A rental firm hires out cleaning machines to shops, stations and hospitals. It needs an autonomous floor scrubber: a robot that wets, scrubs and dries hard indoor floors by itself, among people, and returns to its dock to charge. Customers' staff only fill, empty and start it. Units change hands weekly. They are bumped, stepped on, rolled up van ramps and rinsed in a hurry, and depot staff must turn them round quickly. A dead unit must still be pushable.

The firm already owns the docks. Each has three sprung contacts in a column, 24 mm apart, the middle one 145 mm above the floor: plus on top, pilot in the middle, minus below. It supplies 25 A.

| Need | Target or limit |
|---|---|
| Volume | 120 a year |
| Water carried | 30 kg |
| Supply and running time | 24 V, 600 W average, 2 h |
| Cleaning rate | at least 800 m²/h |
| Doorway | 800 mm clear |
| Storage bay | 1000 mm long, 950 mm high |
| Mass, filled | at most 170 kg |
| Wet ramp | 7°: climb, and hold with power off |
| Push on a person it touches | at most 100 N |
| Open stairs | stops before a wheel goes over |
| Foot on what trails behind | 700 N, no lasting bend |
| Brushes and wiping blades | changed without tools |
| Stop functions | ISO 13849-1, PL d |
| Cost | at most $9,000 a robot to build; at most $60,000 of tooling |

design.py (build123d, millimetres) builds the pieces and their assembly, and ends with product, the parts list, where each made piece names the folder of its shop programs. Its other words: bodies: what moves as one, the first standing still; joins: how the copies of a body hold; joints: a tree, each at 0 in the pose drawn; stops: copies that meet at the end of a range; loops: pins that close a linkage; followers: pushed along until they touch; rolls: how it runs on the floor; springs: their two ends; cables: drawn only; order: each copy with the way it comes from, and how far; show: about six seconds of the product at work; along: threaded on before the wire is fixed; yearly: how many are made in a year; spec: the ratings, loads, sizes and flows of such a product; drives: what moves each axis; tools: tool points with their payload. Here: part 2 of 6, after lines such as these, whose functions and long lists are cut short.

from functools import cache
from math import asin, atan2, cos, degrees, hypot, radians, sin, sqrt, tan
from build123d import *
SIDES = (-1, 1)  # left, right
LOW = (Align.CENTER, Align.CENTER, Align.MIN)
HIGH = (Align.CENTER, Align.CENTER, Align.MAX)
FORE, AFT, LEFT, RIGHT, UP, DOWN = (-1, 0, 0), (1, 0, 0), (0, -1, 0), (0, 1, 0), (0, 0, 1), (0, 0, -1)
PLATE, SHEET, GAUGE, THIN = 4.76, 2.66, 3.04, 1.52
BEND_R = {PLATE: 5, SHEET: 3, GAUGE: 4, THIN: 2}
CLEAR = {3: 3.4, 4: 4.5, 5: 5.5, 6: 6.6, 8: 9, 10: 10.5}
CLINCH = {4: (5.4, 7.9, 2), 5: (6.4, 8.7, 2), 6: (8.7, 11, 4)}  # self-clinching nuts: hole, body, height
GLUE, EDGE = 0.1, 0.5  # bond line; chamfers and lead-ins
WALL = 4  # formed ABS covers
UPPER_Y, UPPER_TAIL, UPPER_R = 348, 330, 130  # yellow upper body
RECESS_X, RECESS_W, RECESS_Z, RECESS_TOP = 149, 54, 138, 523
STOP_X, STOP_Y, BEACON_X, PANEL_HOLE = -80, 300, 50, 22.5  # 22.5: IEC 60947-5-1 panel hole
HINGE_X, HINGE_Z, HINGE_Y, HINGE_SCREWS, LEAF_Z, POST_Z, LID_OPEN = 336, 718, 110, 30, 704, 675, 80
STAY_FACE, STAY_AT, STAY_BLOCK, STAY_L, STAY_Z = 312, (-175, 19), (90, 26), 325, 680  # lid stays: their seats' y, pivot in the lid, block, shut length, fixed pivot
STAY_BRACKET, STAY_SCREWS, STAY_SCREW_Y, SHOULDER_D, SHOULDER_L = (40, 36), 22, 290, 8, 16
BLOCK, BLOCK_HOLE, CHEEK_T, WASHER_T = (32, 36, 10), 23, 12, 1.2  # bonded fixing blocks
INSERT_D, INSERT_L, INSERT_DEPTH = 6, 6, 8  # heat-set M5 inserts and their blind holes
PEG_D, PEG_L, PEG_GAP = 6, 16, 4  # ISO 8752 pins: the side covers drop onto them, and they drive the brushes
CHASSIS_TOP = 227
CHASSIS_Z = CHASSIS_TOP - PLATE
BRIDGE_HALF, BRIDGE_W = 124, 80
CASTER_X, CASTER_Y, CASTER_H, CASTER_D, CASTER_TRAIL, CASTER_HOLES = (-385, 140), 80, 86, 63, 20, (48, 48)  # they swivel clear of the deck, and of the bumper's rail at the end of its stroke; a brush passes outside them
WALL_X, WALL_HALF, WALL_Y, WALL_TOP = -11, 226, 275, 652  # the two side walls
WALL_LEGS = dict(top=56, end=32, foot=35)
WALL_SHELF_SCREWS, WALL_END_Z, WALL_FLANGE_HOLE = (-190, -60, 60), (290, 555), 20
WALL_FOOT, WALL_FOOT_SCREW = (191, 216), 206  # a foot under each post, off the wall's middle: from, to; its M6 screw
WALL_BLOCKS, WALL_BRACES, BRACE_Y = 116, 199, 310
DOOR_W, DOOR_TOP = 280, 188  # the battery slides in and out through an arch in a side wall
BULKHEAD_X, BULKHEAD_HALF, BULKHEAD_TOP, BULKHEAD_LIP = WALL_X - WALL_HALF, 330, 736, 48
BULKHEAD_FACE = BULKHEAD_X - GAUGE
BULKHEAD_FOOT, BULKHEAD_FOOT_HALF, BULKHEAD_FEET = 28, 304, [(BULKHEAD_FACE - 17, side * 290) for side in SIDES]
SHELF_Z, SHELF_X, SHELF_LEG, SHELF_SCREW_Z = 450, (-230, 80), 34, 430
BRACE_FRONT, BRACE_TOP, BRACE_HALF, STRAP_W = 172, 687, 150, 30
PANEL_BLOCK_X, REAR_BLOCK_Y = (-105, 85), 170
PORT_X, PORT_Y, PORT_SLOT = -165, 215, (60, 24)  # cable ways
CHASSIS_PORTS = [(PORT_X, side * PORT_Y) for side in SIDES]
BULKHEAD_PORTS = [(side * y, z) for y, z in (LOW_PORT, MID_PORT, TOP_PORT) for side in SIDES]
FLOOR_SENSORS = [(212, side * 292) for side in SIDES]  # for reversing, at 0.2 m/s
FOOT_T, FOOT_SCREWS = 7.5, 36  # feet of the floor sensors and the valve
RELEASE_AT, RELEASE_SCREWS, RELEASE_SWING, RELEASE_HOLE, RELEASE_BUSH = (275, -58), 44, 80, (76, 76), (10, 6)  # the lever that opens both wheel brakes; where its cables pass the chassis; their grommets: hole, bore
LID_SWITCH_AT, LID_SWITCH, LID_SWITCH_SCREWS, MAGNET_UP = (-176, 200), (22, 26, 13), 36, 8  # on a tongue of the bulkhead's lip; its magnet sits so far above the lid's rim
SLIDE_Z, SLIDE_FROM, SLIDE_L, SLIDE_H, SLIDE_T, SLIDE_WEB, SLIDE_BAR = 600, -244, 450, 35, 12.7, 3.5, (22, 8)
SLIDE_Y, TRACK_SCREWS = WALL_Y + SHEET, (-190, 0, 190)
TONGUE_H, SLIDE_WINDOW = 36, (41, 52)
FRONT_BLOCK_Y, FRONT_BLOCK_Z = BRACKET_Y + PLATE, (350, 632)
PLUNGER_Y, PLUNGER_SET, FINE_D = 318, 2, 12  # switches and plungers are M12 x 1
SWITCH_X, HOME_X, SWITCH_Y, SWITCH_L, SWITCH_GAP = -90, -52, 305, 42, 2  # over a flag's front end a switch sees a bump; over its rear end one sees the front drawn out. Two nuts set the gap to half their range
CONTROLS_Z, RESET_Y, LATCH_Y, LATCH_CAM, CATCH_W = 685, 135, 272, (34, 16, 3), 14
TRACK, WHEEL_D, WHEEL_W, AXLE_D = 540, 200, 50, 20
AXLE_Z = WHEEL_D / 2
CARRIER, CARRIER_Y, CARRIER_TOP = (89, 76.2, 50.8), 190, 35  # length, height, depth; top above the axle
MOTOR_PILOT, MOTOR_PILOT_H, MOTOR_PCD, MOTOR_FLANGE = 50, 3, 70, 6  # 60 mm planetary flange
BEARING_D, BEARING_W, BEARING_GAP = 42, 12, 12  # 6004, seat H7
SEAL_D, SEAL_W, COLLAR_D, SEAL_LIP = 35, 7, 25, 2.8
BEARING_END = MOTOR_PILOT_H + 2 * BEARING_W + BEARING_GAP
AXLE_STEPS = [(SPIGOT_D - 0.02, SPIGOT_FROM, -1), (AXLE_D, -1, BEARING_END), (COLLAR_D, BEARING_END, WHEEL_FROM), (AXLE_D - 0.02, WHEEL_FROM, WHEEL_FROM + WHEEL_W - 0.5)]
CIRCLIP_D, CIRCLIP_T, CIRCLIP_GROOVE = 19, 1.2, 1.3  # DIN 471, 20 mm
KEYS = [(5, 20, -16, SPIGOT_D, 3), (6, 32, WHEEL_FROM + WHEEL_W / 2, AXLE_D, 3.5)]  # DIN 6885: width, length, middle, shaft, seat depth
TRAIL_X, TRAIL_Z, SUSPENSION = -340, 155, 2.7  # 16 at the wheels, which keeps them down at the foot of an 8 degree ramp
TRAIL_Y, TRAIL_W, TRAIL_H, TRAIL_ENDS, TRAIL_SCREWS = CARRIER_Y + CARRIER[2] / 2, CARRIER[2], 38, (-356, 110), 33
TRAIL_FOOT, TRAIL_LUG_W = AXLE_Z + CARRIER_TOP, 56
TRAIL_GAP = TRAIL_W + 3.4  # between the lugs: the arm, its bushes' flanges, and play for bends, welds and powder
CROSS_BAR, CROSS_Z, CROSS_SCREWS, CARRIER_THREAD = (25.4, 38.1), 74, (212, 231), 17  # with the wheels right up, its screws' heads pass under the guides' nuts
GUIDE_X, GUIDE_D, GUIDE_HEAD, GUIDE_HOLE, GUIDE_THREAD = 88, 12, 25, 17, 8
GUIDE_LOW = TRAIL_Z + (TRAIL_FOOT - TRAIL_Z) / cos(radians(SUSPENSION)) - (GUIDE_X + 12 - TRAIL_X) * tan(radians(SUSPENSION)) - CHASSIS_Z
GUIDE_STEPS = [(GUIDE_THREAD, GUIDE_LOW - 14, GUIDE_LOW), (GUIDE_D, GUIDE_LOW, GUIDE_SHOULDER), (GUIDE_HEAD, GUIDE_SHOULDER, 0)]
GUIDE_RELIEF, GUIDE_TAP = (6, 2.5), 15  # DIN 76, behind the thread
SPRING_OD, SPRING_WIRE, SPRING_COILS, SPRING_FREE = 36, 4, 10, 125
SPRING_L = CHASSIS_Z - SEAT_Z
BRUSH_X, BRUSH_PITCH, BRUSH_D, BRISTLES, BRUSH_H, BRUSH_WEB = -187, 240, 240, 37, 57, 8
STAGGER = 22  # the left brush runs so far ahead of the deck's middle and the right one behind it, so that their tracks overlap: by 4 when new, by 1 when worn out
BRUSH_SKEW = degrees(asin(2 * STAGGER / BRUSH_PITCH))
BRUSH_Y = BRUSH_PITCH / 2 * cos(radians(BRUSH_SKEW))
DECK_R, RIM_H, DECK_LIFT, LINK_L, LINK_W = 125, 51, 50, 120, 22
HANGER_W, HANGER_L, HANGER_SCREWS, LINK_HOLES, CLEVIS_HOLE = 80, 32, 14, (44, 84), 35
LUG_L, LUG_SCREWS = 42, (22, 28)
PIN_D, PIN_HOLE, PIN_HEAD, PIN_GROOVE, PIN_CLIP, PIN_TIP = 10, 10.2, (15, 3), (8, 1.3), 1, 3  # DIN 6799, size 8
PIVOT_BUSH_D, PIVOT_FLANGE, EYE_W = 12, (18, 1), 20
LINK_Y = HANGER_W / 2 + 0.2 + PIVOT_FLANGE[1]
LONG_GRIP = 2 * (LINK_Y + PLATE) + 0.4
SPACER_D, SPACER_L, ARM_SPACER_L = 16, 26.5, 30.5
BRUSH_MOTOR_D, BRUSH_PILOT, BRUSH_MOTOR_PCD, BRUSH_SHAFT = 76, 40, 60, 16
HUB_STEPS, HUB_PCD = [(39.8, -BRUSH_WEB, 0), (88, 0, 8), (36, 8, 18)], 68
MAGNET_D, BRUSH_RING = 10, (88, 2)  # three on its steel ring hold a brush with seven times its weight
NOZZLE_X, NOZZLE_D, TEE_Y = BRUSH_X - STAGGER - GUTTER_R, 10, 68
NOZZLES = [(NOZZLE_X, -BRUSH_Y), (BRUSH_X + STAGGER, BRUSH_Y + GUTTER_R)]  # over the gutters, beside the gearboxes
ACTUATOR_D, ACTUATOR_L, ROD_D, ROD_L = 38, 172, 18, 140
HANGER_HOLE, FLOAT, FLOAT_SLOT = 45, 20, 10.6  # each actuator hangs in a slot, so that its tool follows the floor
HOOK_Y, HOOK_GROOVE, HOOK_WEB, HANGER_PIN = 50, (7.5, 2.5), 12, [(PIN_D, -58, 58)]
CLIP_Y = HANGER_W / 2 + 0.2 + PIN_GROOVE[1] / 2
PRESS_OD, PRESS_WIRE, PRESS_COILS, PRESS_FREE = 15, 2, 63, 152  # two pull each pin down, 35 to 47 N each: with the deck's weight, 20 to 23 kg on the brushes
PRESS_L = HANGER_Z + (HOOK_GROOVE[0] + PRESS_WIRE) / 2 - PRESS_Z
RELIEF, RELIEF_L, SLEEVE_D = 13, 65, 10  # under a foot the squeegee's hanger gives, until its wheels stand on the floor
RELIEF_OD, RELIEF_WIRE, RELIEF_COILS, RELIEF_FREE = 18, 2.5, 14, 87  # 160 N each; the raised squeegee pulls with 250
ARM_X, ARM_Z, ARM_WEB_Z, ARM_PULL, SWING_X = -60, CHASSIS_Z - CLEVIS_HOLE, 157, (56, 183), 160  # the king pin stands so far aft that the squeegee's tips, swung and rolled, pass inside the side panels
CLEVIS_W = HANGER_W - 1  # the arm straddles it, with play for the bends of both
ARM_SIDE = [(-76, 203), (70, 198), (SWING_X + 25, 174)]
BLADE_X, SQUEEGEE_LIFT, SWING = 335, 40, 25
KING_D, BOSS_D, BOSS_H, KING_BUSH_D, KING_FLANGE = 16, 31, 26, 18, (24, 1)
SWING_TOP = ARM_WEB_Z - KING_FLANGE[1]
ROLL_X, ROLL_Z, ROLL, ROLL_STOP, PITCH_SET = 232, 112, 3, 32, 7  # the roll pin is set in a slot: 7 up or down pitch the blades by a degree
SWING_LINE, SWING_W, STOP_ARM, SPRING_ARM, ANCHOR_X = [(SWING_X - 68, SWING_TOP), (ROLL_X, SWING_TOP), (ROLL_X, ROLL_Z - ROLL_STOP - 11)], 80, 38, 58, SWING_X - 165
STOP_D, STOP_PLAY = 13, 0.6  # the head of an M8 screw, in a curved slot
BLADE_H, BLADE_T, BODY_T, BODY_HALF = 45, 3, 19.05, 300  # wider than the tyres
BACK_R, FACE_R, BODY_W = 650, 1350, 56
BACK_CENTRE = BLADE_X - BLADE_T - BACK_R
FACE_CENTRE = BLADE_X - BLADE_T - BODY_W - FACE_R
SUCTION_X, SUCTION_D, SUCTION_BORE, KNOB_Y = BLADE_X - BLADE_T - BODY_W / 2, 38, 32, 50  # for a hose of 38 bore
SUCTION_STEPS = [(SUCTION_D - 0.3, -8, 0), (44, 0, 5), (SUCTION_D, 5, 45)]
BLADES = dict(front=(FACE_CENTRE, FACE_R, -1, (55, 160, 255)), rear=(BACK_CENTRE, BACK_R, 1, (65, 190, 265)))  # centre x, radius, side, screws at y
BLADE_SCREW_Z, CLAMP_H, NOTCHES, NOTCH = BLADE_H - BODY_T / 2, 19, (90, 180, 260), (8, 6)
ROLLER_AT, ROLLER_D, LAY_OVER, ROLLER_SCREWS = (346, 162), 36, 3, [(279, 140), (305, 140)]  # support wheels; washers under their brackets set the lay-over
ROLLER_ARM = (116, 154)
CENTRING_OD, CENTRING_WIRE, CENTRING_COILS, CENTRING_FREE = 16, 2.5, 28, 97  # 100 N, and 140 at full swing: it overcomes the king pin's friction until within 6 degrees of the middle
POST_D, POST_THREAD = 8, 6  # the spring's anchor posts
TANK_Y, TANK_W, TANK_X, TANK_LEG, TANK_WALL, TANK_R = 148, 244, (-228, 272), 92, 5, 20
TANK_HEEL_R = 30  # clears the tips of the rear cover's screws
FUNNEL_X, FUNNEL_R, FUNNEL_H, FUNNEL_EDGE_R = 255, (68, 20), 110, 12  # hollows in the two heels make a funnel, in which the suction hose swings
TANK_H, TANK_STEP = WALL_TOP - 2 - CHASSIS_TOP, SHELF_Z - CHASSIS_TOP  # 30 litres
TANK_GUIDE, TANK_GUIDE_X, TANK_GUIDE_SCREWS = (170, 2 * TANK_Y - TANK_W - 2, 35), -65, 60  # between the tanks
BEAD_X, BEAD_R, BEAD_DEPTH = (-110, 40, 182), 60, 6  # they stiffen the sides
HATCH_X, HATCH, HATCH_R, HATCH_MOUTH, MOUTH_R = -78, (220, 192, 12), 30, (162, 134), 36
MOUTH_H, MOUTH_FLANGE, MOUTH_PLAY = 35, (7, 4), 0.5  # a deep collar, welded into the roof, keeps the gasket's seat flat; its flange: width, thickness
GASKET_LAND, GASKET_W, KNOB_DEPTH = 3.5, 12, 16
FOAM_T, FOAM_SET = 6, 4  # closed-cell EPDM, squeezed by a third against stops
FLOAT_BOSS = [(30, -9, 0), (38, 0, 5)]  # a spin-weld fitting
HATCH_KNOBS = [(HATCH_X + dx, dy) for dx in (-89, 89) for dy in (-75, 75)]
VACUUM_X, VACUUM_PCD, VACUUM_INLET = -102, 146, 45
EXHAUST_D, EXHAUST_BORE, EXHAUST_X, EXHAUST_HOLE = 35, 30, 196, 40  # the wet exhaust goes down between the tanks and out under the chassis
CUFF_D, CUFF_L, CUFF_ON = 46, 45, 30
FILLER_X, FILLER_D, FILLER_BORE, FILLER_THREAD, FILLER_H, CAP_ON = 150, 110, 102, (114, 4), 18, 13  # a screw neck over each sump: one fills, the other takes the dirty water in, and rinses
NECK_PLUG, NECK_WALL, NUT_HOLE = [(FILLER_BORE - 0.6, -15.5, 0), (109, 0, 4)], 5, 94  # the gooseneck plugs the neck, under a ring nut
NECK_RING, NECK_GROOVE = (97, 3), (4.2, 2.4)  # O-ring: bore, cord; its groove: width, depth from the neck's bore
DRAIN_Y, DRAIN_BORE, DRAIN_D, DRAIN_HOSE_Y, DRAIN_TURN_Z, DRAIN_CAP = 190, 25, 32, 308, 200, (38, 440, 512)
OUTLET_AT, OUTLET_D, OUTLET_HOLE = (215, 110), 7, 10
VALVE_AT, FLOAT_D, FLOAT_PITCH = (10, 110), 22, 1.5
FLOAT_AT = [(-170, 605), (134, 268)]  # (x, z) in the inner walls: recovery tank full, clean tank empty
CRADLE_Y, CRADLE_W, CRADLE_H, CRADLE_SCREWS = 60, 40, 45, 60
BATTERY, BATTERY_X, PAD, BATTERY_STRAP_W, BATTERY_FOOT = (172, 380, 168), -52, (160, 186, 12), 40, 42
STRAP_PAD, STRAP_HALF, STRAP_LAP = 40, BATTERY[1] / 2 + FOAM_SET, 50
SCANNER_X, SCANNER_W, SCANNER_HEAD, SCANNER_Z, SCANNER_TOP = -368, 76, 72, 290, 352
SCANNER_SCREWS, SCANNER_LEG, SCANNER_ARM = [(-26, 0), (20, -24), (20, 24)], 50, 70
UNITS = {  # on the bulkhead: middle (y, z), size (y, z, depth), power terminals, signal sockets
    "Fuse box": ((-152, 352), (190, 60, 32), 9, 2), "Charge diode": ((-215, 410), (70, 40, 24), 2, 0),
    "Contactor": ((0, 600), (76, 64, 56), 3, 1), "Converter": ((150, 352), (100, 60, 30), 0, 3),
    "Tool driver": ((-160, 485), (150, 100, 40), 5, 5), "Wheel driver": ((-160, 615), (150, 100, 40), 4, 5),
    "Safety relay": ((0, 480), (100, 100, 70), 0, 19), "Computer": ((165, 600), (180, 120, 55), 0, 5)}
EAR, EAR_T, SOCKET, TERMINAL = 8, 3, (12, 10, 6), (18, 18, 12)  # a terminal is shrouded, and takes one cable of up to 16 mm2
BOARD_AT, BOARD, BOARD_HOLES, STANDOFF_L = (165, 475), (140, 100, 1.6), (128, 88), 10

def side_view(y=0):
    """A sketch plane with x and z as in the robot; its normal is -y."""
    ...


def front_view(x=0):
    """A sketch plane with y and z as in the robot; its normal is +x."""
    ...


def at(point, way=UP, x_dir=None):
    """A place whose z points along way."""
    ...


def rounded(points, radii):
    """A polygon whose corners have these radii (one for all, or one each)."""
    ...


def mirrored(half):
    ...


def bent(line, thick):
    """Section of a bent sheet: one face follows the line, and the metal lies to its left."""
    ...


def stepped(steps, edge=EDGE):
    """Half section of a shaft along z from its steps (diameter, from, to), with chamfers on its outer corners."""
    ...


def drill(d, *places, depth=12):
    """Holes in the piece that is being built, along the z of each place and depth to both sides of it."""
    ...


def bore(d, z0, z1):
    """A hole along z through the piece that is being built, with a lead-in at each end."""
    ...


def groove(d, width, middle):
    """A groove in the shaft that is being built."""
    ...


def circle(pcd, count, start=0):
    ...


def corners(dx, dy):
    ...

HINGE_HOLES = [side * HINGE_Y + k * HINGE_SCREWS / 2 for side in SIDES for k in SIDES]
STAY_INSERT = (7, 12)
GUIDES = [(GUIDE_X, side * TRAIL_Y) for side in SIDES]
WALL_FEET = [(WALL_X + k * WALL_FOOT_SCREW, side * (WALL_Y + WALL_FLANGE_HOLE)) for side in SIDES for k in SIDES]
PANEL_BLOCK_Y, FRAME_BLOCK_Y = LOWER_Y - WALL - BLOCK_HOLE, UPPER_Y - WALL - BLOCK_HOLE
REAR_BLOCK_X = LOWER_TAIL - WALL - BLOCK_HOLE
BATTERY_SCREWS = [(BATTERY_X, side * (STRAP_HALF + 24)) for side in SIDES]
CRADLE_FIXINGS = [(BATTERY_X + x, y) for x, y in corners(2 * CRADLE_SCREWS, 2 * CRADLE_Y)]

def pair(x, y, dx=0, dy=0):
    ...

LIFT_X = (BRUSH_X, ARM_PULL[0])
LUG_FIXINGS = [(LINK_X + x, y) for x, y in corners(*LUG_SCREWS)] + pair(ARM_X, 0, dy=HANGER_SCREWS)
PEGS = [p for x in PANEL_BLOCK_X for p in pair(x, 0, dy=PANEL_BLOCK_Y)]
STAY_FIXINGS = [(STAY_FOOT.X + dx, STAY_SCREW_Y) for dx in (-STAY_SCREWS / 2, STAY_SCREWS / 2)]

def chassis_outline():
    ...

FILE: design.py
def make_chassis_plate():
    with BuildPart() as plate:
        with BuildSketch():
            add(chassis_outline())
            with Locations(pair(BRUSH_X + 1, 0, dy=BRUSH_Y)):
                Circle(BRUSH_MOTOR_D / 2 + 7, mode=Mode.SUBTRACT)
            with Locations((BRUSH_X + 1, 0), (ARM_PULL[0], 0), OUTLET_AT):
                Circle(ACTUATOR_D / 2 + 5, mode=Mode.SUBTRACT)
            with Locations(pair(RECESS_X, 0, dy=DRAIN_Y)):
                Circle(DRAIN_D / 2 + 11, mode=Mode.SUBTRACT)
            with Locations(CHASSIS_PORTS):
                SlotOverall(*PORT_SLOT, rotation=90, mode=Mode.SUBTRACT)
            with Locations([(x, 0) for x in CASTER_X]):
                RectangleRounded(50, 2 * CASTER_Y, 20, mode=Mode.SUBTRACT)
        extrude(amount=PLATE)
        drill(EXHAUST_HOLE, (EXHAUST_X, 0))
        drill(RELEASE_BUSH[0], *pair(RELEASE_HOLE[0], 0, dy=RELEASE_HOLE[1]))
        drill(CLEAR[GUIDE_THREAD], *GUIDES)
        drill(CLEAR[6], *LUG_FIXINGS)
        drill(CLEAR[6], *[(x + dx, y) for x in LIFT_X for dx, y in corners(HOOK_WEB, 2 * HOOK_Y)])  # a spring hooks round the web of each pair
        drill(PEG_D, *PEGS)
        drill(6, *BATTERY_SCREWS, *WALL_FEET)
        drill(5, *BULKHEAD_FEET, *CRADLE_FIXINGS, *pair(REAR_BLOCK_X, 0, dy=REAR_BLOCK_Y))
        drill(4, *[p for place in (*FLOOR_SENSORS, VALVE_AT) for p in pair(*place, dy=FOOT_SCREWS / 2)])
    return plate.part


def make_caster_bridge():
    high = CHASSIS_Z - CASTER_H
    with BuildPart() as bridge:
        extrude(front_view() * bent([(-BRIDGE_HALF, high), (-BRIDGE_HALF, 0), (BRIDGE_HALF, 0), (BRIDGE_HALF, high)], PLATE), amount=BRIDGE_W / 2, both=True)
        drill(CLEAR[6], *[(x, side * CASTER_Y + y) for side in SIDES for x, y in corners(*CASTER_HOLES)])
    return bridge.part


def make_side_wall():
    """Lying on its inner face: x along the robot, y up from the chassis, its flanges outward. Each post beside the battery's arch ends in a foot."""
    high, slide, corner = WALL_TOP - CHASSIS_TOP, SLIDE_Z - CHASSIS_TOP, BEND_R[SHEET] + SHEET
    with BuildPart() as wall:
        extrude(side_view(corner + 4) * bent([(-WALL_HALF, WALL_LEGS["end"]), (-WALL_HALF, 0), (WALL_HALF, 0), (WALL_HALF, WALL_LEGS["end"])], SHEET), amount=slide - SLIDE_WINDOW[1] / 2 - corner - 4, dir=RIGHT)
        with Locations((0, high - corner - 4)):  # the end flanges stop below the slide
            Box(2 * (WALL_HALF - corner - 4), high / 2, SHEET, align=(Align.CENTER, Align.MAX, Align.MIN))
        extrude(front_view() * bent([(high / 2, 0), (high, 0), (high, WALL_LEGS["top"])], SHEET), amount=WALL_HALF - corner - 4, both=True)
        for side in SIDES:
            extrude(front_view(side * sum(WALL_FOOT) / 2) * bent([(0, WALL_LEGS["foot"]), (0, 0), (high / 2, 0)], SHEET), amount=(WALL_FOOT[1] - WALL_FOOT[0]) / 2, both=True)
        with BuildSketch():
            RectangleRounded(DOOR_W, 2 * DOOR_TOP, 12)
            with Locations(pair(0, 295, dx=102)):
                RectangleRounded(168, 100, 25)
        extrude(amount=SHEET, mode=Mode.SUBTRACT)
        drill(CLEAR[5], *[(x, SHELF_SCREW_Z - CHASSIS_TOP) for x in sorted({side * x for x in WALL_SHELF_SCREWS for side in SIDES})])
        drill(CLEAR[5], *[(x, slide) for x in TRACK_SCREWS])
        drill(FINE_D + 0.5, *[at((side * (x - WALL_X), high, SWITCH_Y - WALL_Y), RIGHT) for side in SIDES for x in (SWITCH_X, HOME_X)], depth=4)
        drill(CLEAR[6], *[at((side * WALL_FOOT_SCREW, 0, WALL_FLANGE_HOLE), RIGHT) for side in SIDES], depth=4)
        drill(CLINCH[5][0], *[at((side * WALL_HALF, z - CHASSIS_TOP, WALL_FLANGE_HOLE), AFT) for side in SIDES for z in WALL_END_Z], depth=4)
        drill(CLINCH[5][0], *[at((side * x, high, y - WALL_Y), RIGHT) for side in SIDES for x, y in ((WALL_BLOCKS, FRAME_BLOCK_Y), (WALL_BRACES, BRACE_Y), *[(WALL_X - x, y) for x, y in STAY_FIXINGS])], depth=4)
    return wall.part


def make_shelf():
    """Its top at z = 0; the long flanges carry tanks and actuators across to the side walls."""
    (x0, x1), corner = SHELF_X, BEND_R[SHEET] + SHEET + 4
    with BuildPart() as shelf:
        extrude(front_view(x0 + corner) * bent([(WALL_Y, -SHELF_LEG), (WALL_Y, 0), (-WALL_Y, 0), (-WALL_Y, -SHELF_LEG)], SHEET), amount=x1 - x0 - 2 * corner)
        extrude(side_view() * bent([(x1, -SHELF_LEG), (x1, 0), (x0, 0), (x0, -SHELF_LEG)], SHEET), amount=WALL_Y - corner, both=True)
        with BuildSketch():
            with Locations([(sum(SHELF_X) / 2 + dx, side * TANK_Y) for dx in (-70, 70) for side in SIDES]):
                RectangleRounded(105, 170, 25)
        extrude(amount=-SHEET, mode=Mode.SUBTRACT)
        drill(CLINCH[6][0], *pair(LIFT_X[0], 0, dy=HANGER_SCREWS))
        drill(CLEAR[SLEEVE_D], *pair(LIFT_X[1], 0, dy=HANGER_SCREWS))
        drill(CLINCH[5][0], *pair(TANK_GUIDE_X, 0, dx=TANK_GUIDE_SCREWS))
        drill(CLINCH[5][0], *[at((WALL_X + x, side * WALL_Y, SHELF_SCREW_Z - SHELF_Z), RIGHT) for x in WALL_SHELF_SCREWS for side in SIDES], depth=4)
    return shelf.part


def make_tank_guide():
    length, width, high = TANK_GUIDE
    with BuildPart() as guide:
        extrude(front_view() * bent([(-width / 2, high), (-width / 2, 0), (width / 2, 0), (width / 2, high)], THIN), amount=length / 2, both=True)
        fillet(guide.edges().filter_by(Axis.Y).group_by(Axis.Z)[-1], 10)
        drill(CLEAR[5], *pair(0, 0, dx=TANK_GUIDE_SCREWS))
    return guide.part


def make_stay_bracket():
    """The face that the stay bears on is y = 0; the foot points to -y."""
    (length, foot), high = STAY_BRACKET, STAY_Z - WALL_TOP
    with BuildPart() as bracket:
        extrude(front_view() * bent([(GAUGE - foot, 0), (GAUGE, 0), (GAUGE, high + 12)], GAUGE), amount=length / 2, both=True)
        fillet(bracket.edges().filter_by(Axis.Y).group_by(Axis.Z)[-1], 12)
        drill(CLEAR[6], at((0, 0, high), RIGHT))
        drill(CLEAR[5], *pair(0, STAY_SCREW_Y - STAY_FACE, dx=STAY_SCREWS / 2))
    return bracket.part


def unit_screws(name):
    (y, z), (w, h, _), *_ = UNITS[name]
    return [(y + side * (w / 2 + EAR), z + dz) for side in SIDES for dz in ((-h / 3, h / 3) if w > 120 and h > 80 else (0,))]


SCANNER_FIXINGS = pair(0, SCANNER_TOP + SCANNER_LEG - 14, dx=20)
BULKHEAD_NUTS = [p for name in UNITS for p in unit_screws(name)] + SCANNER_FIXINGS
CONTROLS = [(y, CONTROLS_Z) for y in (0, RESET_Y, -LATCH_Y, LATCH_Y)]  # isolator, reset button and latches, under the lid
PLUNGERS = [(side * PLUNGER_Y, FRONT_BLOCK_Z[0]) for side in SIDES]
LID_SWITCH_FIXINGS = pair(*LID_SWITCH_AT, dy=LID_SWITCH_SCREWS / 2)
BOARD_POSTS = [(BOARD_AT[0] + y, BOARD_AT[1] + z) for y, z in corners(*BOARD_HOLES)]


def make_bulkhead():
    """It carries the electrics and keeps the tanks' water from them; its rear face at x = 0."""
    across, foot = lambda points: [at((0, y, z), AFT) for y, z in points], CHASSIS_TOP + GAUGE
    with BuildPart() as bulkhead:
        extrude(side_view() * bent([(BULKHEAD_LIP, BULKHEAD_TOP), (-GAUGE, BULKHEAD_TOP), (-GAUGE, foot), (-GAUGE - BULKHEAD_FOOT, foot)], GAUGE), amount=BULKHEAD_HALF, both=True)
        with BuildSketch(Plane.XY.offset(BULKHEAD_TOP)):  # the tongue for the lid's switch
            with Locations((LID_SWITCH_AT[0] + LID_SWITCH[0] / 2 - BULKHEAD_X, LID_SWITCH_AT[1])):
                RectangleRounded(BULKHEAD_LIP, LID_SWITCH_SCREWS + 18, 4, align=(Align.MAX, Align.CENTER))
        extrude(amount=-GAUGE)
        with BuildSketch(front_view()):
            with Locations(BULKHEAD_PORTS):
                SlotOverall(*PORT_SLOT)
            with Locations(pair(0, SLIDE_Z, dx=WALL_Y + SLIDE_WINDOW[0] / 2)):
                RectangleRounded(*SLIDE_WINDOW, 2)
            with Locations(pair(0, CHASSIS_TOP, dx=BULKHEAD_HALF)):  # the foot ends short of the front cover's cheeks
                RectangleRounded(2 * (BULKHEAD_HALF - BULKHEAD_FOOT_HALF), 30, 3)
        extrude(amount=-GAUGE - BULKHEAD_FOOT, mode=Mode.SUBTRACT)
        drill(CLINCH[4][0], *across(BULKHEAD_NUTS), *[(x - BULKHEAD_X, y, BULKHEAD_TOP) for x, y in LID_SWITCH_FIXINGS])
        drill(4.2, *across(BOARD_POSTS))
        drill(PANEL_HOLE, *across(CONTROLS))
        drill(FINE_D + 0.5, *across(PLUNGERS))
        drill(CLEAR[5], *[(x - BULKHEAD_X, y, foot) for x, y in BULKHEAD_FEET])
        drill(CLEAR[5], *across([(side * (WALL_Y + WALL_FLANGE_HOLE), z) for side in SIDES for z in WALL_END_Z]))
    return bulkhead.part


def make_rear_brace():
    """It ties the side walls, keeps the tanks in and carries the lid's hinges; its underside at z = 0."""
    back, x = UPPER_TAIL - WALL, WALL_X + WALL_BRACES
    with BuildPart() as brace:
        extrude(side_view() * bent([(BRACE_FRONT, 0), (back, 0), (back, BRACE_TOP - WALL_TOP)], PLATE), amount=BRACE_HALF, both=True)
        extrude(rounded(mirrored([(back - 14, BRACE_HALF), (x + 16, BRACE_Y + 14), (BRACE_FRONT, BRACE_Y + 14)]), [0, 6, 6, 6, 6, 0]), amount=PLATE)
        with BuildSketch():
            with Locations(pair(FILLER_X, 0, dy=TANK_Y)):
                Circle(FILLER_D / 2 + 16)
            with Locations((BRACE_FRONT, 0)):  # for the suction hose
                RectangleRounded(160, 60, 24)
        extrude(amount=PLATE, mode=Mode.SUBTRACT)
        drill(CLEAR[5], *pair(x, 0, dy=BRACE_Y))
        drill(5, *pair(*RELEASE_AT, dy=RELEASE_SCREWS / 2), *[at((back, y, POST_Z - WALL_TOP), AFT) for y in HINGE_HOLES])
    return brace.part


def make_tank_strap():
    with BuildPart() as strap:
        with BuildSketch():
            RectangleRounded(STRAP_W, 2 * BRACE_Y + 28, 6)
        extrude(amount=SHEET)
        drill(CLEAR[5], *pair(0, 0, dy=BRACE_Y))
    return strap.part


def make_battery_strap():
    """One of two, each under a star knob: its foot points to +y, and its top laps over the battery."""
    half, high = STRAP_HALF, BATTERY[2] + PAD[2] + FOAM_SET
    with BuildPart() as strap:
        extrude(front_view() * bent([(half - STRAP_LAP, high), (half, high), (half, 0), (half + BATTERY_FOOT, 0)], GAUGE), amount=BATTERY_STRAP_W / 2, both=True)
        drill(CLEAR[6], (0, BATTERY_SCREWS[1][1]))
    return strap.part


def make_battery_cradle():
    half = BATTERY[0] / 2 + THIN + 0.3
    with BuildPart() as cradle:
        extrude(side_view() * bent([(-half, CRADLE_H), (-half, 0), (half, 0), (half, CRADLE_H)], THIN), amount=CRADLE_W / 2, both=True)
        drill(CLEAR[5], *pair(0, 0, dx=CRADLE_SCREWS))
    return cradle.part


def make_battery_pad():
    """Two runners, on which the battery slides out; the strap's foot stands between them."""
    with BuildPart() as pad:
        with BuildSketch():
            RectangleRounded(*PAD[:2], 6)
            RectangleRounded(PAD[0] - 50, PAD[1] - 40, 10, mode=Mode.SUBTRACT)
        extrude(amount=PAD[2])
    return pad.part


def make_strap_pad():
    with BuildPart() as pad:
        Box(STRAP_PAD, STRAP_PAD, FOAM_T, align=LOW)
    return pad.part


def make_scanner_bracket():
    """Its corner against the bulkhead and the scanner's top is the origin."""
    reach = SCANNER_X - BULKHEAD_FACE
    with BuildPart() as bracket:
        extrude(side_view() * bent([(reach - SCANNER_W / 2, 0), (0, 0), (0, SCANNER_LEG)], GAUGE), amount=SCANNER_ARM / 2, both=True)
        drill(CLEAR[4], *[(reach + x, y) for x, y in SCANNER_SCREWS], *[at((0, y, z - SCANNER_TOP), AFT) for y, z in SCANNER_FIXINGS])
    return bracket.part


def make_controller_board():
    with BuildPart() as board:
        Box(*BOARD, align=LOW)
        drill(3.2, *corners(*BOARD_HOLES))
    return board.part


# ---------------------------------------------------------------- drive module: z along the axle, outward from the motor's face; y up
CARRIER_BORES = [(MOTOR_PILOT, MOTOR_PILOT_H), (BEARING_D, BEARING_END), (SEAL_D, CARRIER[2] - SEAL_LIP), (COLLAR_D + 4, CARRIER[2])]
CARRIER_MOUTHS = [(MOTOR_PILOT, 0), (BEARING_D, MOTOR_PILOT_H), (SEAL_D, BEARING_END)]
MOTOR_SCREWS, MOTOR_THREAD = circle(MOTOR_PCD, 4, 45), 12
CARRIER_ARM_HOLES = [at((side * TRAIL_SCREWS, CARRIER_TOP, TRAIL_Y - CARRIER_Y), RIGHT) for side in SIDES]
CARRIER_BAR_HOLES = [at((side * CARRIER[0] / 2, CROSS_Z - AXLE_Z, y - CARRIER_Y), (side, 0, 0)) for side in SIDES for y in CROSS_SCREWS]  # in both ends, so that it fits either side


def make_wheel_carrier():
    with BuildPart() as carrier:
        with Locations((0, CARRIER_TOP)):
            Box(*CARRIER, align=(Align.CENTER, Align.MAX, Align.MIN))
        for d, depth in CARRIER_BORES:
            Cylinder(d / 2, depth, align=LOW, mode=Mode.SUBTRACT)
        for d, z in CARRIER_MOUTHS:
            with Locations((0, 0, z)):
                Cone(d / 2 + EDGE, d / 2, EDGE, align=LOW, mode=Mode.SUBTRACT)
        drill(5, *MOTOR_SCREWS, depth=MOTOR_THREAD)
        drill(8, *CARRIER_ARM_HOLES, *CARRIER_BAR_HOLES, depth=CARRIER_THREAD)
    return carrier.part


def key_place(width, length, middle, shaft, depth):
    """On the floor of a keyseat, with x along the shaft."""
    return at((0, shaft / 2 - depth, middle), RIGHT, UP)


AXLE_THREAD = 22

def make_axle():
    with BuildPart() as axle:
        revolve(stepped(AXLE_STEPS), Axis.Z)
        groove(CIRCLIP_D, CIRCLIP_GROOVE, MOTOR_PILOT_H - CIRCLIP_GROOVE / 2)
        for key in KEYS:
            with BuildSketch(key_place(*key)):
                SlotOverall(key[1], key[0])
            extrude(amount=key[0], mode=Mode.SUBTRACT)
        drill(8, (0, 0, AXLE_STEPS[-1][2]), depth=AXLE_THREAD)
    return axle.part


def ring(outer, inner, length, edge=0):
    with BuildPart() as piece:
        revolve(stepped([(outer, 0, length)], edge), Axis.Z)
        drill(inner, (0, 0), depth=length)
    return piece.part


def bush(steps, hole):
    with BuildPart() as piece:
        revolve(stepped(steps), Axis.Z)
        bore(hole, steps[0][1], steps[-1][2])
    return piece.part


OUTER_SPACER, INNER_SPACER = ([(BEARING_D - 0.1, 0, BEARING_GAP)], 36), ([(COLLAR_D, 0, BEARING_GAP)], AXLE_D + 0.2)


def make_outer_spacer():
    return bush(*OUTER_SPACER)


def make_inner_spacer():
    return bush(*INNER_SPACER)


def make_trailing_arm():
    """A channel along x, at its height in the robot."""
    (x0, x1), half, top = TRAIL_ENDS, TRAIL_W / 2, TRAIL_FOOT + TRAIL_H
    with BuildPart() as arm:
        extrude(front_view(x0) * bent([(-half, top), (-half, TRAIL_FOOT), (half, TRAIL_FOOT), (half, top)], GAUGE), amount=x1 - x0)
        fillet(arm.edges().filter_by(Axis.Y).group_by(Axis.Z)[-1], 12)
        drill(PIVOT_BUSH_D, at((TRAIL_X, 0, TRAIL_Z), RIGHT), depth=TRAIL_W)
        drill(CLEAR[8], *[(side * TRAIL_SCREWS, 0, TRAIL_FOOT) for side in SIDES])
        drill(GUIDE_HOLE, (GUIDE_X, 0, TRAIL_FOOT))
    return arm.part


CROSS_HOLES = [at((CROSS_BAR[0], side * y, 0), AFT) for side in SIDES for y in CROSS_SCREWS]


def make_cross_bar():
    """It makes one frame of the two carriers; its face at x = 0 bears on them."""
    with BuildPart() as bar:
        Box(CROSS_BAR[0], 2 * (CARRIER_Y + CARRIER[2]), CROSS_BAR[1], align=(Align.MIN, Align.CENTER, Align.CENTER))
        drill(CLEAR[8], *CROSS_HOLES, depth=CROSS_BAR[0])
    return bar.part


def make_axle_lug():
    """Flat, with the pivot at the origin and y up."""
    top = CHASSIS_Z - TRAIL_Z
    with BuildPart() as lug:
        extrude(rounded([(-14, -14), (14, -14), (TRAIL_LUG_W - 18, top), (-18, top)], [12, 12, 0, 0]), amount=PLATE)
        drill(PIN_HOLE, (0, 0))
    return lug.part


def make_guide_shaft():
    """It hangs from the chassis at z = 0 and guides a spring; its shoulder and its nut end the arm's travel."""
    with BuildPart() as shaft:
        revolve(stepped(GUIDE_STEPS), Axis.Z)
        groove(*GUIDE_RELIEF, GUIDE_LOW - GUIDE_RELIEF[1] / 2)
        drill(GUIDE_THREAD, (0, 0), depth=GUIDE_TAP)
    return shaft.part


def make_wheel_spring():
    return ring(SPRING_OD, SPRING_OD - 2 * SPRING_WIRE, SPRING_L)


# ---------------------------------------------------------------- brush deck and lifts
def make_link_lug():
    """Half of a fork, with its foot on z = 0."""
    with BuildPart() as lug:
        extrude(front_view() * bent([(2, 0), (HANGER_W / 2, 0), (HANGER_W / 2, LINK_HOLES[1] + 13)], GAUGE), amount=LUG_L / 2, both=True)
        fillet(lug.edges().filter_by(Axis.Y).group_by(Axis.Z)[-1], 16)
        drill(PIN_HOLE, *[at((0, 0, z), RIGHT) for z in LINK_HOLES], depth=HANGER_W)
        drill(CLEAR[6], *corners(*LUG_SCREWS))
    return lug.part


def fork(width, reach):
    """A fork with its back on z = 0, for a pin at z = reach."""
    top = reach + 13
    with BuildPart() as piece:
        extrude(front_view() * bent([(-width / 2, top), (-width / 2, 0), (width / 2, 0), (width / 2, top)], GAUGE), amount=HANGER_L / 2, both=True)
        fillet(piece.edges().filter_by(Axis.Y).group_by(Axis.Z)[-1], 12)
        drill(CLEAR[6], *pair(0, 0, dy=HANGER_SCREWS))
    return piece.part


def make_clevis():
    with BuildPart() as clevis:
        add(fork(CLEVIS_W, CLEVIS_HOLE))
        drill(PIN_HOLE, at((0, 0, CLEVIS_HOLE), RIGHT), depth=CLEVIS_W)
    return clevis.part


def make_hanger():
    with BuildPart() as hanger:
        add(fork(HANGER_W, HANGER_HOLE))
        with BuildSketch(side_view()):
            with Locations((0, HANGER_HOLE - FLOAT / 2)):
                SlotOverall(FLOAT + PIN_D, FLOAT_SLOT, rotation=90)
        extrude(amount=HANGER_W, both=True, mode=Mode.SUBTRACT)
    return hanger.part


def make_link():
    with BuildPart() as link:
        with BuildSketch():
            SlotCenterPoint((LINK_L / 2, 0), (0, 0), LINK_W)
        extrude(amount=PLATE)
        drill(PIVOT_BUSH_D, (0, 0), (LINK_L, 0))
    return link.part


PIVOT_PIN = [(PIN_D, -LONG_GRIP - PIN_GROOVE[1] - PIN_TIP, 0), (PIN_HEAD[0], 0, PIN_HEAD[1])]
PIVOT_GROOVES = [(*PIN_GROOVE, -LONG_GRIP - PIN_GROOVE[1] / 2)]
TRAIL_GRIP = TRAIL_GAP + 2 * PLATE + 0.4
AXLE_PIN, AXLE_GROOVES = [(PIN_D, -TRAIL_GRIP - PIN_GROOVE[1] - PIN_TIP, 0), PIVOT_PIN[1]], [(*PIN_GROOVE, -TRAIL_GRIP - PIN_GROOVE[1] / 2)]
HANGER_GROOVES = [(*size, side * z) for size, z in ((PIN_GROOVE, CLIP_Y), (HOOK_GROOVE, HOOK_Y)) for side in SIDES]


def pin(steps, grooves):
    with BuildPart() as piece:
        revolve(stepped(steps), Axis.Z)
        for sizes in grooves:
            groove(*sizes)
    return piece.part


def make_pivot_pin():
    return pin(PIVOT_PIN, PIVOT_GROOVES)


def make_axle_pin():
    return pin(AXLE_PIN, AXLE_GROOVES)


def make_hanger_pin():
    """At each end a groove for a clip, and one for a spring's hook."""
    return pin(HANGER_PIN, HANGER_GROOVES)


def make_pressure_spring():
    return ring(PRESS_OD, PRESS_OD - 2 * PRESS_WIRE, PRESS_L)


def make_relief_spring():
    return ring(RELIEF_OD, RELIEF_OD - 2 * RELIEF_WIRE, RELIEF_L)


def make_pin_spacer():
    return bush([(SPACER_D, 0, SPACER_L)], PIN_HOLE)


def make_arm_spacer():
    return bush([(SPACER_D, 0, ARM_SPACER_L)], PIN_HOLE)


BRUSH_CENTRES = [(side * STAGGER, side * BRUSH_Y) for side in SIDES]
BRUSH_MOTOR_SCREWS = circle(BRUSH_MOTOR_PCD, 4, 45)


def make_deck_plate():
    """Its top at z = 0, its middle between the brushes."""
    with BuildPart() as plate:
        with BuildSketch():
            SlotCenterToCenter(BRUSH_PITCH, 2 * DECK_R, rotation=90 - BRUSH_SKEW)
        extrude(amount=-GAUGE)
        drill(BRUSH_PILOT + 0.2, *BRUSH_CENTRES)
        drill(CLEAR[5], *[(x + dx, y + dy) for x, y in BRUSH_CENTRES for dx, dy in BRUSH_MOTOR_SCREWS])
        drill(CLEAR[6], *corners(*LUG_SCREWS))
        drill(CLEAR[NOZZLE_D], *[(x - BRUSH_X, y) for x, y in (*NOZZLES, (NOZZLE_X, TEE_Y))])
    return plate.part


def make_deck_rim():
    """Half of the splash ring, round one brush."""
    with BuildPart() as rim:
        with BuildSketch():
            SlotCenterToCenter(BRUSH_PITCH, 2 * (DECK_R - 1), rotation=90)
            SlotCenterToCenter(BRUSH_PITCH, 2 * (DECK_R - 1 - THIN), rotation=90, mode=Mode.SUBTRACT)
        extrude(amount=-RIM_H)
        split(bisect_by=side_view(0.25), keep=Keep.BOTTOM)
    return rim.part


HUB_PINS, HUB_MAGNETS = circle(HUB_PCD, 3, 30), circle(HUB_PCD, 3, 90)
HUB_KEY = (5, BRUSH_SHAFT / 2 + 2.3)  # DIN 6885 keyway: width, reach from the axis


def make_brush_hub():
    """The brush's back bears on z = 0."""
    with BuildPart() as hub:
        add(bush(HUB_STEPS, BRUSH_SHAFT))
        Box(HUB_KEY[1], HUB_KEY[0], 60, align=(Align.MIN, Align.CENTER, Align.CENTER), mode=Mode.SUBTRACT)
        drill(PEG_D, *HUB_PINS)
        drill(MAGNET_D + GLUE, *HUB_MAGNETS)
    return hub.part


# ---------------------------------------------------------------- squeegee, drawn where it works
def make_lift_arm():
    half = LINK_Y + PLATE
    (x0, top), (x1, _) = ARM_SIDE[0], ARM_SIDE[-1]
    with BuildPart() as arm:
        extrude(front_view(x0) * bent([(-half, top), (-half, ARM_WEB_Z), (half, ARM_WEB_Z), (half, top)], PLATE), amount=x1 - x0)
        extrude(side_view() * rounded([(x0, ARM_WEB_Z), *ARM_SIDE, (x1, ARM_WEB_Z)], [0, 12, 20, 4, 0]), amount=half, both=True, mode=Mode.INTERSECT)
        drill(PIVOT_BUSH_D, at((ARM_X, 0, ARM_Z), RIGHT), depth=2 * half)
        drill(PIN_HOLE, at((ARM_PULL[0], 0, ARM_PULL[1]), RIGHT), depth=2 * half)
        drill(KING_FLANGE[0] + 2.2, (SWING_X, 0, ARM_WEB_Z))
        drill(POST_THREAD, (ANCHOR_X, 0, ARM_WEB_Z))
        end = SWING - degrees(STOP_PLAY / 2 / STOP_ARM)
        with BuildSketch(Plane.XY.offset(ARM_WEB_Z)):  # its ends stop the swing
            SlotArc(Edge.make_circle(STOP_ARM, Plane((SWING_X, 0, 0)), 180 - end, 180 + end), STOP_D + STOP_PLAY)
        extrude(amount=PLATE, mode=Mode.SUBTRACT)
    return arm.part


BOSS_STEPS = [(KING_FLANGE[0] + 2, 0, PLATE), (BOSS_D, PLATE, BOSS_H)]
KING_STEPS, KING_THREAD = [(KING_D - 0.04, 0, BOSS_H + 2 * KING_FLANGE[1] + 0.2)], 8


def make_swing_boss():
    return bush(BOSS_STEPS, KING_BUSH_D)


def make_king_pin():
    return bush(KING_STEPS, KING_THREAD)


def make_swing_arm():
    """Its rear end turns down and carries the roll pin in an upright slot."""
    x0 = SWING_LINE[0][0]
    plan = mirrored([(ROLL_X + 1, SWING_W / 2), (SWING_X - 15, SWING_W / 2), (x0, 11)])
    with BuildPart() as arm:
        extrude(side_view() * bent(SWING_LINE[::-1], PLATE), amount=SWING_W / 2, both=True)
        fillet(arm.edges().filter_by(Axis.X).group_by(Axis.Z)[0], 25)
        extrude(rounded(plan, [0, 0, 4, 4, 0, 0]), amount=ARM_WEB_Z, mode=Mode.INTERSECT)
        with BuildSketch(front_view(ROLL_X)):
            with Locations((0, ROLL_Z)):
                SlotCenterToCenter(2 * PITCH_SET, CLEAR[KING_THREAD], rotation=90)
        extrude(amount=-PLATE, mode=Mode.SUBTRACT)
        drill(CLEAR[6], at((ROLL_X, 0, ROLL_Z - ROLL_STOP), AFT))
        drill(CLEAR[KING_THREAD], (SWING_X, 0, SWING_TOP))
        drill(8, (SWING_X - STOP_ARM, 0, SWING_TOP))
        drill(POST_THREAD, (SWING_X - SPRING_ARM, 0, SWING_TOP))
    return arm.part


YOKE_X, YOKE_END, YOKE_W = ROLL_X + KING_FLANGE[1], SUCTION_X + 22, 64


def make_squeegee_yoke():
    """It rolls on the swing arm, as far as the head of an M6 screw in its slot allows, and holds the squeegee under two star knobs."""
    plan = mirrored([(YOKE_END, KNOB_Y + 14), (SUCTION_X - 22, KNOB_Y + 14), (YOKE_X + 20, YOKE_W / 2), (ROLL_X, YOKE_W / 2)])
    with BuildPart() as yoke:
        extrude(side_view() * bent([(YOKE_X, ROLL_Z + 24), (YOKE_X, BLADE_H), (YOKE_END, BLADE_H)], PLATE), amount=KNOB_Y + 14, both=True)
        extrude(rounded(plan, [8, 8, 0, 0, 0, 0, 8, 8]), amount=ARM_WEB_Z, mode=Mode.INTERSECT)
        fillet(yoke.edges().filter_by(Axis.X).group_by(Axis.Z)[-1], 20)
        with BuildSketch(Plane.XY.offset(BLADE_H)):
            SlotCenterPoint((SUCTION_X + 20, 0), (SUCTION_X, 0), SUCTION_D + 16)
        extrude(amount=PLATE, mode=Mode.SUBTRACT)
        with BuildSketch(front_view(YOKE_X)):
            with Locations((0, ROLL_Z - ROLL_STOP)):
                SlotCenterToCenter(2 * PITCH_SET, 10 + 2 * ROLL_STOP * sin(radians(ROLL)), rotation=90)
        extrude(amount=PLATE, mode=Mode.SUBTRACT)
        drill(BOSS_STEPS[0][0] + 0.2, at((YOKE_X, 0, ROLL_Z), AFT))
        drill(CLEAR[6], *[(SUCTION_X, side * KNOB_Y, BLADE_H) for side in SIDES])
    return yoke.part


def round_blade(which, ys, out=0, z=BLADE_SCREW_Z):
    """Places on the body's front or rear face, or so far outside it, looking away from the body."""
    centre, radius, side, _ = BLADES[which]
    ways = [Vector(sqrt(radius ** 2 - y ** 2), k * y).normalized() for y in ys for k in SIDES]
    return [at(way * (radius + side * out) + (centre, 0, z), way * side, UP) for way in ways]


BLADE_THREAD, ROLLER_THREAD = 11, 12
ROLLER_FIXINGS = [(x, side * y, BLADE_H) for side in SIDES for x, y in ROLLER_SCREWS]


def make_squeegee_body():
    with BuildPart() as body:
        with BuildSketch(Plane.XY.offset(BLADE_H)):
            with Locations(Location((BACK_CENTRE, 0), 180)):
                Circle(BACK_R)
            with Locations(Location((FACE_CENTRE, 0), 180)):
                Circle(FACE_R, mode=Mode.SUBTRACT)
            Rectangle(2 * BLADE_X, 2 * BODY_HALF, mode=Mode.INTERSECT)
        extrude(amount=-BODY_T)
        drill(SUCTION_D, (SUCTION_X, 0, BLADE_H), depth=BODY_T)
        drill(6, *[(SUCTION_X, side * KNOB_Y, BLADE_H) for side in SIDES], depth=BODY_T)
        drill(5, *ROLLER_FIXINGS, depth=ROLLER_THREAD)
        drill(4, *[place for which in BLADES for place in round_blade(which, BLADES[which][3])], depth=BLADE_THREAD)
    return body.part


def band_arc(which, out, thick):
    """Inner radius and half angle of a strip that lies so far outside a face of the body."""
    _, radius, side, _ = BLADES[which]
    return min(radius + side * out, radius + side * (out + thick)), degrees(asin(BODY_HALF / radius))


def band(which, out, thick, low):
    inner, half = band_arc(which, out, thick)
    with BuildPart() as strip:
        with BuildSketch(Plane.XZ.rotated((0, 0, -half))):
            with Locations((inner, low)):
                Rectangle(thick, BLADE_H - low, align=Align.MIN)
        revolve(axis=Axis.Z, revolution_arc=2 * half)
        drill(CLEAR[4], *[Pos(-BLADES[which][0], 0) * place for place in round_blade(which, BLADES[which][3])])
    return strip.part


def make_front_blade():
    """Its notches let the water in."""
    with BuildPart() as blade:
        add(band("front", 0, BLADE_T, 0))
        with Locations([Pos(-FACE_CENTRE, 0) * place for place in round_blade("front", NOTCHES, z=0)]):
            Box(2 * NOTCH[1], NOTCH[0], 4 * BLADE_T, mode=Mode.SUBTRACT)
    return blade.part


def make_rear_blade():
    return band("rear", 0, BLADE_T, 0)


def make_front_clamp():
    return band("front", BLADE_T, THIN, BLADE_H - CLAMP_H)


def make_rear_clamp():
    return band("rear", BLADE_T, THIN, BLADE_H - CLAMP_H)


def make_suction_spigot():
    with BuildPart() as spigot:
        revolve(stepped(SUCTION_STEPS), Axis.Z)
        drill(SUCTION_BORE, (0, 0), depth=50)
    return spigot.part


ROLLER_STEPS, ROLLER_BORE = [(14, 0, 2), (ROLLER_D, 2, SHOULDER_L - 0.2)], SHOULDER_D + 0.1


def make_roller():
    return bush(ROLLER_STEPS, ROLLER_BORE)


ROLLER_Z, ROLLER_FOOT = LAY_OVER + ROLLER_D / 2, BLADE_H + WASHER_T


@cache
def make_right_roller_bracket():
    """It reaches back over the rear blade; the wheel runs inside its cheek."""
    (x, y), (inner, outer), front = ROLLER_AT, ROLLER_ARM, ROLLER_SCREWS[0][0] - 9
    with BuildPart() as bracket:
        extrude(front_view(x) * bent([(outer - 10, ROLLER_FOOT), (y, ROLLER_FOOT), (y, ROLLER_Z - 10)], PLATE), amount=16, both=True)
        fillet(bracket.edges().filter_by(Axis.Y).group_by(Axis.Z)[0], 10)
        with BuildSketch(Plane.XY.offset(ROLLER_FOOT)):
            add(rounded([(front, inner), (x + 16, inner), (x + 16, outer), (front, outer)], [6, 25, 0, 6]))
        extrude(amount=PLATE)
        drill(CLEAR[5], *[(*screw, ROLLER_FOOT) for screw in ROLLER_SCREWS])
        drill(CLEAR[6], at((x, y, ROLLER_Z), RIGHT))
    return bracket.part


def make_left_roller_bracket():
    with BuildPart() as bracket:
        mirror(make_right_roller_bracket(), about=Plane.XZ)
    return bracket.part


CENTRING_L = SWING_X - SPRING_ARM - ANCHOR_X + POST_D + CENTRING_WIRE  # its hooks go round the far sides of the posts


def make_centring_spring():
    return ring(CENTRING_OD, CENTRING_OD - 2 * CENTRING_WIRE, CENTRING_L)


# ---------------------------------------------------------------- tanks: one moulding, with the origin under its middle plane
@cache
def tank_body(inset=0):
    (x0, x1), leg, step = TANK_X, TANK_LEG + inset, TANK_STEP + inset
    side = [(leg, inset), (x1 - inset, inset), (x1 - inset, TANK_H - inset), (x0 + inset, TANK_H - inset), (x0 + inset, step), (leg, step)]
    with BuildPart() as body:
        radii = [r - inset for r in (TANK_R + 2, TANK_HEEL_R, TANK_R + 2, TANK_R + 2, TANK_R + 2)] + [12 + inset]
        extrude(side_view() * rounded(side, radii), amount=TANK_W / 2 - inset, both=True)
        fillet([edge for face in body.faces().filter_by(Axis.Y) for edge in face.edges()], TANK_R - inset)
        with Locations([p for x in BEAD_X for p in pair(x, 0, dy=TANK_W / 2 + BEAD_R - BEAD_DEPTH)]):
            Cylinder(BEAD_R + inset, TANK_H, align=LOW, mode=Mode.SUBTRACT)
        grow = inset * hypot(FUNNEL_H, FUNNEL_R[0] - FUNNEL_R[1]) / FUNNEL_H
        with Locations(pair(FUNNEL_X, 0, dy=TANK_Y)):
            Cone(*[r + grow for r in FUNNEL_R], FUNNEL_H, align=LOW, mode=Mode.SUBTRACT)
        fillet([edge for face in body.faces().filter_by(GeomType.CONE) for edge in face.edges()], FUNNEL_EDGE_R - inset)
    return body.part


OUTLET_PLACE = at((OUTLET_AT[0], OUTLET_AT[1] - TANK_Y), DOWN, FORE)
FLOAT_PLACES = [at((x, -side * TANK_W / 2, z - CHASSIS_TOP), (0, -side, 0)) for side, (x, z) in zip(SIDES, FLOAT_AT)]


def drain_place(side):
    return at((RECESS_X, side * (DRAIN_Y - TANK_Y)), DOWN, AFT)


def tank(side):
    with BuildPart() as shell:
        add(tank_body())
        add(tank_body(TANK_WALL), mode=Mode.SUBTRACT)
        drill(FILLER_D, (FILLER_X, 0, TANK_H), depth=8)
        drill(DRAIN_BORE, drain_place(side), depth=8)
        drill(FLOAT_BOSS[0][0], FLOAT_PLACES[side > 0], depth=8)
    return shell.part


def about_hatch(length, width, radius, grow):
    x, y = length / 2 + grow, width / 2 + grow
    return Pos(HATCH_X, 0) * rounded([(-x, -y), (x, -y), (x, y), (-x, y)], radius + grow)


def hatch_outline(inset=0):
    return about_hatch(*HATCH[:2], HATCH_R, -inset)


def hatch_mouth(grow=0):
    return about_hatch(*HATCH_MOUTH, MOUTH_R, grow)


ROOF_CUT = MOUTH_FLANGE[0] - MOUTH_PLAY  # the hole in the roof lies so far inside the hatch's outline
GASKET_GROOVE = (GASKET_LAND - MOUTH_PLAY, GASKET_LAND + GASKET_W + MOUTH_PLAY)  # from the mouth


def make_recovery_tank():
    with BuildPart() as shell:
        add(tank(-1))
        extrude(Pos(0, 0, TANK_H) * hatch_outline(ROOF_CUT), amount=8, both=True, mode=Mode.SUBTRACT)
    return shell.part


def make_clean_tank():
    with BuildPart() as shell:
        add(tank(1))
        drill(OUTLET_HOLE, OUTLET_PLACE, depth=8)
    return shell.part


VACUUM_SCREWS = [(VACUUM_X + x, y) for x, y in circle(VACUUM_PCD, 3)]
BAFFLE_X, BAFFLE = -45, (30, 110, 120)  # foot, width, depth
BAFFLE_SCREWS = pair(BAFFLE_X + 18, 0, dy=40)


def make_hatch_collar():
    """The hatch bears on its top, z = 0, and squeezes the gasket in its groove; its flange lies on the tank's roof."""
    with BuildPart() as collar:
        extrude(hatch_outline(), amount=-MOUTH_FLANGE[1])
        extrude(hatch_outline(MOUTH_FLANGE[0]), amount=-MOUTH_H)
        extrude(hatch_mouth(), amount=-MOUTH_H, mode=Mode.SUBTRACT)
        with BuildSketch():
            add(hatch_mouth(GASKET_GROOVE[1]))
            add(hatch_mouth(GASKET_GROOVE[0]), mode=Mode.SUBTRACT)
        extrude(amount=-FOAM_SET, mode=Mode.SUBTRACT)
        drill(STAY_INSERT[0], *HATCH_KNOBS, depth=KNOB_DEPTH)
    return collar.part


HATCH_INSERTS = [at((x, y, HATCH[2])) for x, y in VACUUM_SCREWS] + [at((x, y, 0), DOWN) for x, y in BAFFLE_SCREWS]


def make_hatch():
    """Its inserts sit in blind holes, so that no air comes in along a screw."""
    with BuildPart() as hatch:
        extrude(hatch_outline(), amount=HATCH[2])
        drill(CLEAR[6], *HATCH_KNOBS)
        drill(VACUUM_INLET, (VACUUM_X, 0))
        drill(INSERT_D, *HATCH_INSERTS, depth=INSERT_DEPTH)
    return hatch.part


def make_hatch_gasket():
    with BuildPart() as gasket:
        extrude(hatch_mouth(GASKET_LAND + GASKET_W), amount=FOAM_T)
        extrude(hatch_mouth(GASKET_LAND), amount=FOAM_T, mode=Mode.SUBTRACT)
    return gasket.part


def make_vacuum_gasket():
    with BuildPart() as gasket:
        with BuildSketch():
            Circle(55)
            Circle(VACUUM_INLET / 2 + 5, mode=Mode.SUBTRACT)
        extrude(amount=FOAM_T)
    return gasket.part


def make_baffle():
    """It keeps the foam from the vacuum motor's screen; it hangs from z = 0."""
    with BuildPart() as baffle:
        extrude(side_view() * bent([(BAFFLE_X + BAFFLE[0], 0), (BAFFLE_X, 0), (BAFFLE_X, -BAFFLE[2])], THIN), amount=BAFFLE[1] / 2, both=True)
        drill(CLEAR[5], *BAFFLE_SCREWS)
    return baffle.part


NECK_RISE, NECK_DROP, NECK_R, NECK_BEAD, NECK_LEAN = 54, 30, 34, 0.6, 25
NECK_WAY = Vector(sin(radians(NECK_LEAN)), 0, -cos(radians(NECK_LEAN)))
NECK_END = Vector(0, TANK_Y, NECK_RISE) + NECK_WAY * (NECK_R + CUFF_ON + 6)


def make_gooseneck():
    """From a beaded spigot between the tanks up, across and down into the basket; its flange lies on the neck's lip, z = 0."""
    plug, low, _ = NECK_PLUG[0]
    with BuildPart() as neck:
        revolve(stepped(NECK_PLUG, 1), Axis.Z)
        groove(FILLER_BORE - 2 * NECK_GROOVE[1], NECK_GROOVE[0], low / 2)
        Cylinder(plug / 2 - NECK_GROOVE[1] - NECK_WALL, -low, align=HIGH, mode=Mode.SUBTRACT)
        with BuildLine() as way:
            FilletPolyline((0, 0, -NECK_DROP), (0, 0, NECK_RISE), (0, TANK_Y, NECK_RISE), NECK_END, radius=NECK_R)
        with BuildSketch(Plane.XY.offset(-NECK_DROP)):
            Circle(SUCTION_D / 2)
        sweep(path=way.wire())
        with Locations(at(NECK_END - NECK_WAY * 5, NECK_WAY)):
            Torus(SUCTION_D / 2 + NECK_BEAD - 2, 2)
        with BuildSketch(Plane.XY.offset(-NECK_DROP)):
            Circle(SUCTION_BORE / 2)
        sweep(path=way.wire(), mode=Mode.SUBTRACT)
    return neck.part


# ---------------------------------------------------------------- standard parts
CAP_HEAD = {3: (5.5, 2.5), 4: (7, 3), 5: (8.5, 4), 6: (10, 5), 8: (13, 6)}  # ISO 4762: head, key
BUTTON_HEAD = {4: (7.6, 2.2, 2.5), 5: (9.5, 2.75, 3), 6: (10.5, 3.3, 4)}  # ISO 7380: head, height, key
LOCK_NUT = {6: (10, 5.2, 7), 8: (13, 6.8, 9.2)}  # ISO 7040: flats, hexagon, height


def hexagon(flats, z0, z1, mode=Mode.ADD):
    with BuildSketch(Plane.XY.offset(z0)) as outline:
        RegularPolygon(flats / 2, 6, major_radius=False)
    extrude(outline.sketch, amount=z1 - z0, mode=mode)


def make_cap_screw(d, length):
    head, key = CAP_HEAD[d]
    with BuildPart() as screw:
        revolve(stepped([(d, -length, 0), (head, 0, d)], 0), Axis.Z)
        hexagon(key, d / 2, d, Mode.SUBTRACT)
    return screw.part


def make_button_screw(d, length):
    head, high, key = BUTTON_HEAD[d]
    with BuildPart() as screw:
        revolve(Plane.XZ * rounded([(0, -length), (d / 2, -length), (d / 2, 0), (head / 2, 0), (0.45 * head, 0.4 * high), (0.2 * head, high), (0, high)], 0), Axis.Z)
        hexagon(key, high / 3, high, Mode.SUBTRACT)
    return screw.part


def make_lock_nut(d):
    flats, nut, high = LOCK_NUT[d]
    with BuildPart() as piece:
        hexagon(flats, 0, nut)
        Cylinder(0.47 * flats, high, align=LOW)
        drill(d, (0, 0), depth=high)
    return piece.part


def bored(steps, hole, edge=0):
    with BuildPart() as piece:
        revolve(stepped(steps, edge), Axis.Z)
        if hole:
            drill(hole, (0, 0), depth=300)
    return piece.part


def make_clinch_nut(d):
    shank, body, high = CLINCH[d]
    return bored([(shank, -0.9, 0), (body, 0, high)], d)


def make_e_clip():
    with BuildPart() as clip:
        add(ring(16, PIN_GROOVE[0], PIN_CLIP))
        Box(10, 6.5, 4, align=(Align.MIN, Align.CENTER, Align.CENTER), mode=Mode.SUBTRACT)
    return clip.part


def make_circlip():
    with BuildPart() as clip:
        add(ring(25, CIRCLIP_D, CIRCLIP_T))
        Box(20, 3, 4, align=(Align.MIN, Align.CENTER, Align.CENTER), mode=Mode.SUBTRACT)
    return clip.part


def make_key(width, length):
    with BuildPart() as key:
        with BuildSketch():
            SlotOverall(length - 0.1, width)
        extrude(amount=width)
    return key.part


def make_star_knob():
    with BuildPart() as knob:
        revolve(stepped([(6, -25, 0), (14, 0, 10), (32, 10, 20)], 0), Axis.Z)
        with Locations([(x, y, 10) for x, y in circle(38, 5)]):
            Cylinder(6, 10, align=LOW, mode=Mode.SUBTRACT)
    return knob.part


def make_thumb_screw():
    return bored([(4, -14, 0), (8, 0, 6), (16, 6, 9.5)], 0)


def make_shoulder_screw():
    with BuildPart() as screw:
        revolve(stepped([(6, -11, 0), (SHOULDER_D, 0, SHOULDER_L), (13, SHOULDER_L, SHOULDER_L + 5.5)], 0), Axis.Z)
        hexagon(4, SHOULDER_L + 2, SHOULDER_L + 5.5, Mode.SUBTRACT)
    return screw.part
